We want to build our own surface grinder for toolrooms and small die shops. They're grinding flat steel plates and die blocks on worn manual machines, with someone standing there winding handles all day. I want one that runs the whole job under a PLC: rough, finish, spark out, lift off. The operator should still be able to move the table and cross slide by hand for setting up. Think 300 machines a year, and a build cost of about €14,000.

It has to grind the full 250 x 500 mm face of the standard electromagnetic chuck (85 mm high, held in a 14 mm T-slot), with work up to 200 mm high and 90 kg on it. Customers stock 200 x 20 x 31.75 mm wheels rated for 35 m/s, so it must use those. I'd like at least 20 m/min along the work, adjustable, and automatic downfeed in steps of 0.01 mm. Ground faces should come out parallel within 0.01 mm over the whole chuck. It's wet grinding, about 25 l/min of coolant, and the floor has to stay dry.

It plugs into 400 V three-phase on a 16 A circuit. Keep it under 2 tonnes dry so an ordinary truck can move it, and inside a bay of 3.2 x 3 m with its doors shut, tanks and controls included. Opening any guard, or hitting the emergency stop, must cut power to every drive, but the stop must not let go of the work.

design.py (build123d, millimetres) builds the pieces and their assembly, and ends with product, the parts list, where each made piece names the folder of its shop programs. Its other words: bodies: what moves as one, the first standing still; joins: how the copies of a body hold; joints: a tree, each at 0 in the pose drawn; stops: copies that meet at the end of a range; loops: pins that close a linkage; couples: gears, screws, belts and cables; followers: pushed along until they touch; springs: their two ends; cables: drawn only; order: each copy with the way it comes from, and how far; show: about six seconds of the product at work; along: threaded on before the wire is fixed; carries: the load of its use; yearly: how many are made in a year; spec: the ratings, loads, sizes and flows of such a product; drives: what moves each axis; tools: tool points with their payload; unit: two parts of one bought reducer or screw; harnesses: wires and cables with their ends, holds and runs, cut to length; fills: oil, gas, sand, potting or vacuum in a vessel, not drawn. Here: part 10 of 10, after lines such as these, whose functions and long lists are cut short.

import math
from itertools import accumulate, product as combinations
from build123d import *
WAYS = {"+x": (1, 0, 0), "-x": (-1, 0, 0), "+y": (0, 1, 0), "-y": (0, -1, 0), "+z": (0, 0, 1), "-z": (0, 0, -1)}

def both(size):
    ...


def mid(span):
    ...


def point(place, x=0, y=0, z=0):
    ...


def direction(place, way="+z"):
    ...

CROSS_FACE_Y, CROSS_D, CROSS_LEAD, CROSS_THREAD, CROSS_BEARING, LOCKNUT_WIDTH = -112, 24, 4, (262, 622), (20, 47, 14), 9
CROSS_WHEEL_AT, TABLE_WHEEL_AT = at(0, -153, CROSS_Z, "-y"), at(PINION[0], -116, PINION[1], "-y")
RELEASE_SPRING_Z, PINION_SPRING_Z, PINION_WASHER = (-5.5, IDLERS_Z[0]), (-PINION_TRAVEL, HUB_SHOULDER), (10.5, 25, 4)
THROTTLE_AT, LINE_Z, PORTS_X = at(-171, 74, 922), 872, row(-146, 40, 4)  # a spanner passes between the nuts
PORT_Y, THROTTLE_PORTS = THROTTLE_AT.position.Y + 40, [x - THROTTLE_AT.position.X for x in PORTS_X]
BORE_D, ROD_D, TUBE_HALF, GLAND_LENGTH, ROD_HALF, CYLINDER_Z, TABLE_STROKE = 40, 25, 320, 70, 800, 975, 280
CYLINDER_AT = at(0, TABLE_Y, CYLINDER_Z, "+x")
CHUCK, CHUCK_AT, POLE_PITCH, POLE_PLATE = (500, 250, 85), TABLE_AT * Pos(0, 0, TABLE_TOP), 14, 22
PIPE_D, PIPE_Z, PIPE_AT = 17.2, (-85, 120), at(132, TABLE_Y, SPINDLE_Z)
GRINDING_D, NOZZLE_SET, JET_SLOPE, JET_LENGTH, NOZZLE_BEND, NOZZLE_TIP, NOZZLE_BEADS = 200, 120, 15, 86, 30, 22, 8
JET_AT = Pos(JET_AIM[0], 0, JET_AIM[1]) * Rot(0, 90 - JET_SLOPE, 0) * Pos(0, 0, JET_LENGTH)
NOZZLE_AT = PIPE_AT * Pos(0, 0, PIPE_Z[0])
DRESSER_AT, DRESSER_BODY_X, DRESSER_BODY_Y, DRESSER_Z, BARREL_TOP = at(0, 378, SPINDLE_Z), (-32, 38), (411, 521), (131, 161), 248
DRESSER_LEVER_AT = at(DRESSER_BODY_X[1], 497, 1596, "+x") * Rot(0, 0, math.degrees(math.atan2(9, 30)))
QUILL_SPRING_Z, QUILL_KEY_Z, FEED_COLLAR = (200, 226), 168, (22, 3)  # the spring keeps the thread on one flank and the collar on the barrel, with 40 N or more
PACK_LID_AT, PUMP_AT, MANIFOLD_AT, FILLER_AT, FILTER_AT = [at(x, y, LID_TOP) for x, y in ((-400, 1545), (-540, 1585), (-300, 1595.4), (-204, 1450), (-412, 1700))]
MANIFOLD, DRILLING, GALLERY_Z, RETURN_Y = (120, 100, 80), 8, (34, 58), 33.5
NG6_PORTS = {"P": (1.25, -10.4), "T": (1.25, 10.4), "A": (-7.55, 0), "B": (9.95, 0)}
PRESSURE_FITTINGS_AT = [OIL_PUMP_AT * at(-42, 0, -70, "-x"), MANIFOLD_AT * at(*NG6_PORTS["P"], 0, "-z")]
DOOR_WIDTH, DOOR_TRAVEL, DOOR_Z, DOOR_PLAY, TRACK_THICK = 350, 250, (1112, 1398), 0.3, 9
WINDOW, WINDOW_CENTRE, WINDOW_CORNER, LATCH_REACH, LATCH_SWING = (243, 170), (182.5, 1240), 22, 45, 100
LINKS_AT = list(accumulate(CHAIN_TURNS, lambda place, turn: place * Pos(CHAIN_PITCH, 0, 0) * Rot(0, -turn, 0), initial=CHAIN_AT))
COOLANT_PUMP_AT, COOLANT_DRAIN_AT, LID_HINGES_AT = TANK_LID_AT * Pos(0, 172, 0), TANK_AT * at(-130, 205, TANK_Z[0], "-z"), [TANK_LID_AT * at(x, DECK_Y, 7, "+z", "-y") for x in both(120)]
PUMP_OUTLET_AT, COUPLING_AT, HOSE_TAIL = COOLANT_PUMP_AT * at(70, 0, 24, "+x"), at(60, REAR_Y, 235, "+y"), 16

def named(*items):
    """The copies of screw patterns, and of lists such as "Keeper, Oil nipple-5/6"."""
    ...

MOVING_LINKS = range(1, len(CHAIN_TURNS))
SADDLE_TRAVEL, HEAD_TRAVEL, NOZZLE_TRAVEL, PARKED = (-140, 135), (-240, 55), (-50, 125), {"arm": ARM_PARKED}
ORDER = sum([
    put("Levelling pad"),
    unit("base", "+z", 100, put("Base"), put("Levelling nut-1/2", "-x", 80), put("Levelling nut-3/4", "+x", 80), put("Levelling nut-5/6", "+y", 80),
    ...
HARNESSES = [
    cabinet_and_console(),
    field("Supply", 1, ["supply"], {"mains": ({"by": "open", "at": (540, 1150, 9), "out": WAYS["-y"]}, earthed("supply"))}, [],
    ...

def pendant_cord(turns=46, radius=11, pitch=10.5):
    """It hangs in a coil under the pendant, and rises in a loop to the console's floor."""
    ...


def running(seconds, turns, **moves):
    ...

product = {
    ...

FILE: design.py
    "stops": [{"joint": name, "at": end, "between": named(pair)} for name, travel, pairs in (
        ("saddle", SADDLE_TRAVEL, ("Bumper-3/1", "Bumper-2/1")), ("head", HEAD_TRAVEL, ("Nut carrier, Column", "Head buffer, Column")),
        ("table", both(TABLE_STROKE), ("Piston, Cylinder head-2", "Piston, Cylinder head-1"))) for end, pair in zip(travel, pairs)],
    "loops": [
        {"between": ["dresser lever", "dresser"], "type": "slot", "at": point(DRESSER_AT, 44, 110, mid(DRESSER_Z)), "axis": WAYS["+x"], "along": direction(DRESSER_LEVER_AT, "+y")},
        {"between": [f"chain link {MOVING_LINKS[-1]}", "table"], "at": point(LINKS_AT[-1]), "axis": WAYS["+y"]}],
    "couples": [
        {"follows": "cross screw", "drive": "saddle", "ratio": 360 / CROSS_LEAD, "between": named("Cross screw, Cross nut")},
        {"follows": "cross rotor", "drive": "cross screw", "between": named("Motor pulley, Screw pulley"), "belt": "Cross belt-1"},
        {"follows": "lift screw", "drive": "head", "ratio": -360 / 5, "between": named("Ball screw, Ball nut"), "unit": True},
        {"follows": "servo rotor", "drive": "lift screw", "ratio": 30, "between": named("Reducer worm, Reducer output"), "unit": True},
        {"follows": "isolator", "drive": "main switch", "ratio": 1, "between": named("Isolator shaft, Main switch knob")},
        {"follows": "diamond", "drive": "dresser knob", "ratio": 1 / 360, "between": named("Dresser quill, Dresser screw")}],
    "followers": [
        {"joint": "cover plate", "between": named("Top cover plate-2, Head"), "toward": -1},
        *[{"joint": f"{end} limit", "between": named(f"Limit plunger-{k}, Cross dog-{k}, Overtravel cam-{k}"), "toward": 1} for k, end in ((1, "front"), (2, "rear"))]],
    "springs": [{"copy": f"{name}-1", "from": [fixed, point(place, z=span[0])], "to": [moving, point(place, z=span[1])]} for name, fixed, moving, place, span in (
        ("Release spring", "cross screw", "cross handwheel", CROSS_WHEEL_AT, RELEASE_SPRING_Z), ("Pinion spring", "saddle", "table handwheel", TABLE_WHEEL_AT, PINION_SPRING_Z),
        ("Quill spring", "dresser", "diamond", DRESSER_AT, QUILL_SPRING_Z[::-1]))],
    "drives": [{"joint": name, "by": named(parts), "rated": rated, "peak": peak, "speed": speed, "brake": name == "head"} for name, parts, rated, peak, speed in (
        ("table", "Cylinder tube, Piston", 1500, 1900, 417), ("saddle", "Cross motor case, Cross motor shaft", 1500, 3000, 16.5),
        ("head", "Servo motor case, Servo motor shaft", 8000, 12000, 8), ("spindle", "Spindle motor case, Spindle motor shaft", 7.4, 17, 17100),
        ("oil pump", "Pump motor case, Pump motor shaft", 5.1, 11, 8400))],
    "tools": [{"on": "Chuck-1", "at": point(CHUCK_AT, POLE_PITCH / 2, 0, CHUCK[2]), "payload_kg": 180}],
    "carries": [{"on": ["Chuck-1"], "newtons": 1770}],
    "fills": [{"in": "Oil trough-1", "of": "mineral oil", "litres": 65}, {"in": "Coolant trough-1", "of": "water", "litres": 40}, {"in": "Oil reservoir-1", "of": "mineral oil", "litres": 2}],
    # Supplies: 400 V three-phase, 7.7 A, through isolator and filter; from the control transformer 220 V 1.5 A (24 V supply, drive logic, readout, lubricator),
    # 130 V 1.5 A (chuck controller, which gives 110 V DC) and 24 V (lamp, behind its own 2 A breaker); 24 V DC 4 A for the control; 220 V three-phase 2.6 A from the servo transformer.
    # Contactors: 1 spindle, 2 oil pump, 3 coolant, 4 and 5 cross motor, 6 servo, 7 and 9 the two stop chains (button, doors, wheel cover), 8 chuck.
    # Relays: 1 to 5 work contactors 1 to 5, 6 and 7 the table valve, 8 reports the chuck's current, 9 the parked arm, 10 runs the lubricator. Each load's cable is a harness of its name.
    "cables": [{"d": 5, "finish": "#30333a rubber", "through": pendant_cord()}],
    "harnesses": HARNESSES,
    "order": ORDER,
    "show": [
        {"move": {**PARKED, "console": 30, "nozzle": NOZZLE_SET}, "seconds": 0.7},
        running(1.3, 3, head=-205, saddle=100, table=-260), running(1, 5.5, table=260), running(0.4, 6.5, saddle=0), running(1, 9, table=-260), running(0.4, 10, saddle=-100),
        running(0.9, 12, head=0, table=0), {"move": {"door latch": LATCH_SWING}, "seconds": 0.3}, {"move": {"left door": DOOR_TRAVEL, "right door": DOOR_TRAVEL}, "seconds": 0.7}],
    "spec": {
        "grams": 1750000,
        "volts": 400, "watts": 4100,
        "loads": [{"in": "Cylinder tube-1", "bar": 25}, {"in": "Manifold-1", "bar": 25}],
        "flows": [
            {"of": "mineral oil", "bar": 20, "in": point(PRESSURE_FITTINGS_AT[0]), "out": point(MANIFOLD_AT, *NG6_PORTS["P"], MANIFOLD[2] - 6), "bore": 6},
            *[{"of": "mineral oil", "bar": 20, "in": [x, PORT_Y, LINE_Z], "out": point(CYLINDER_AT, 0, (BORE_D + ROD_D) / 4, side * TUBE_HALF / 2), "bore": 6} for side, x in zip(both(1), PORTS_X[2:])],
            {"of": "water", "bar": 1, "in": point(COOLANT_PUMP_AT, z=-245), "out": point(PUMP_OUTLET_AT, z=25), "bore": 12},
            {"of": "water", "bar": 1, "in": point(PIPE_AT, z=PIPE_Z[1] + 125), "out": point(NOZZLE_AT * JET_AT, z=4), "bore": 8}],
        "mates": [["Table-1", "T-slot 14"], ["Wheel hub-1", "wheel arbor 31.75"], ["Motor support-1", "IEC 90 B14 input"], ["Nut carrier-1", "nut housing 25"],
                  ["Bell housing-1", "IEC 80 B5 bell"], ["Manifold-1", "NG6 subplate"]]},
}
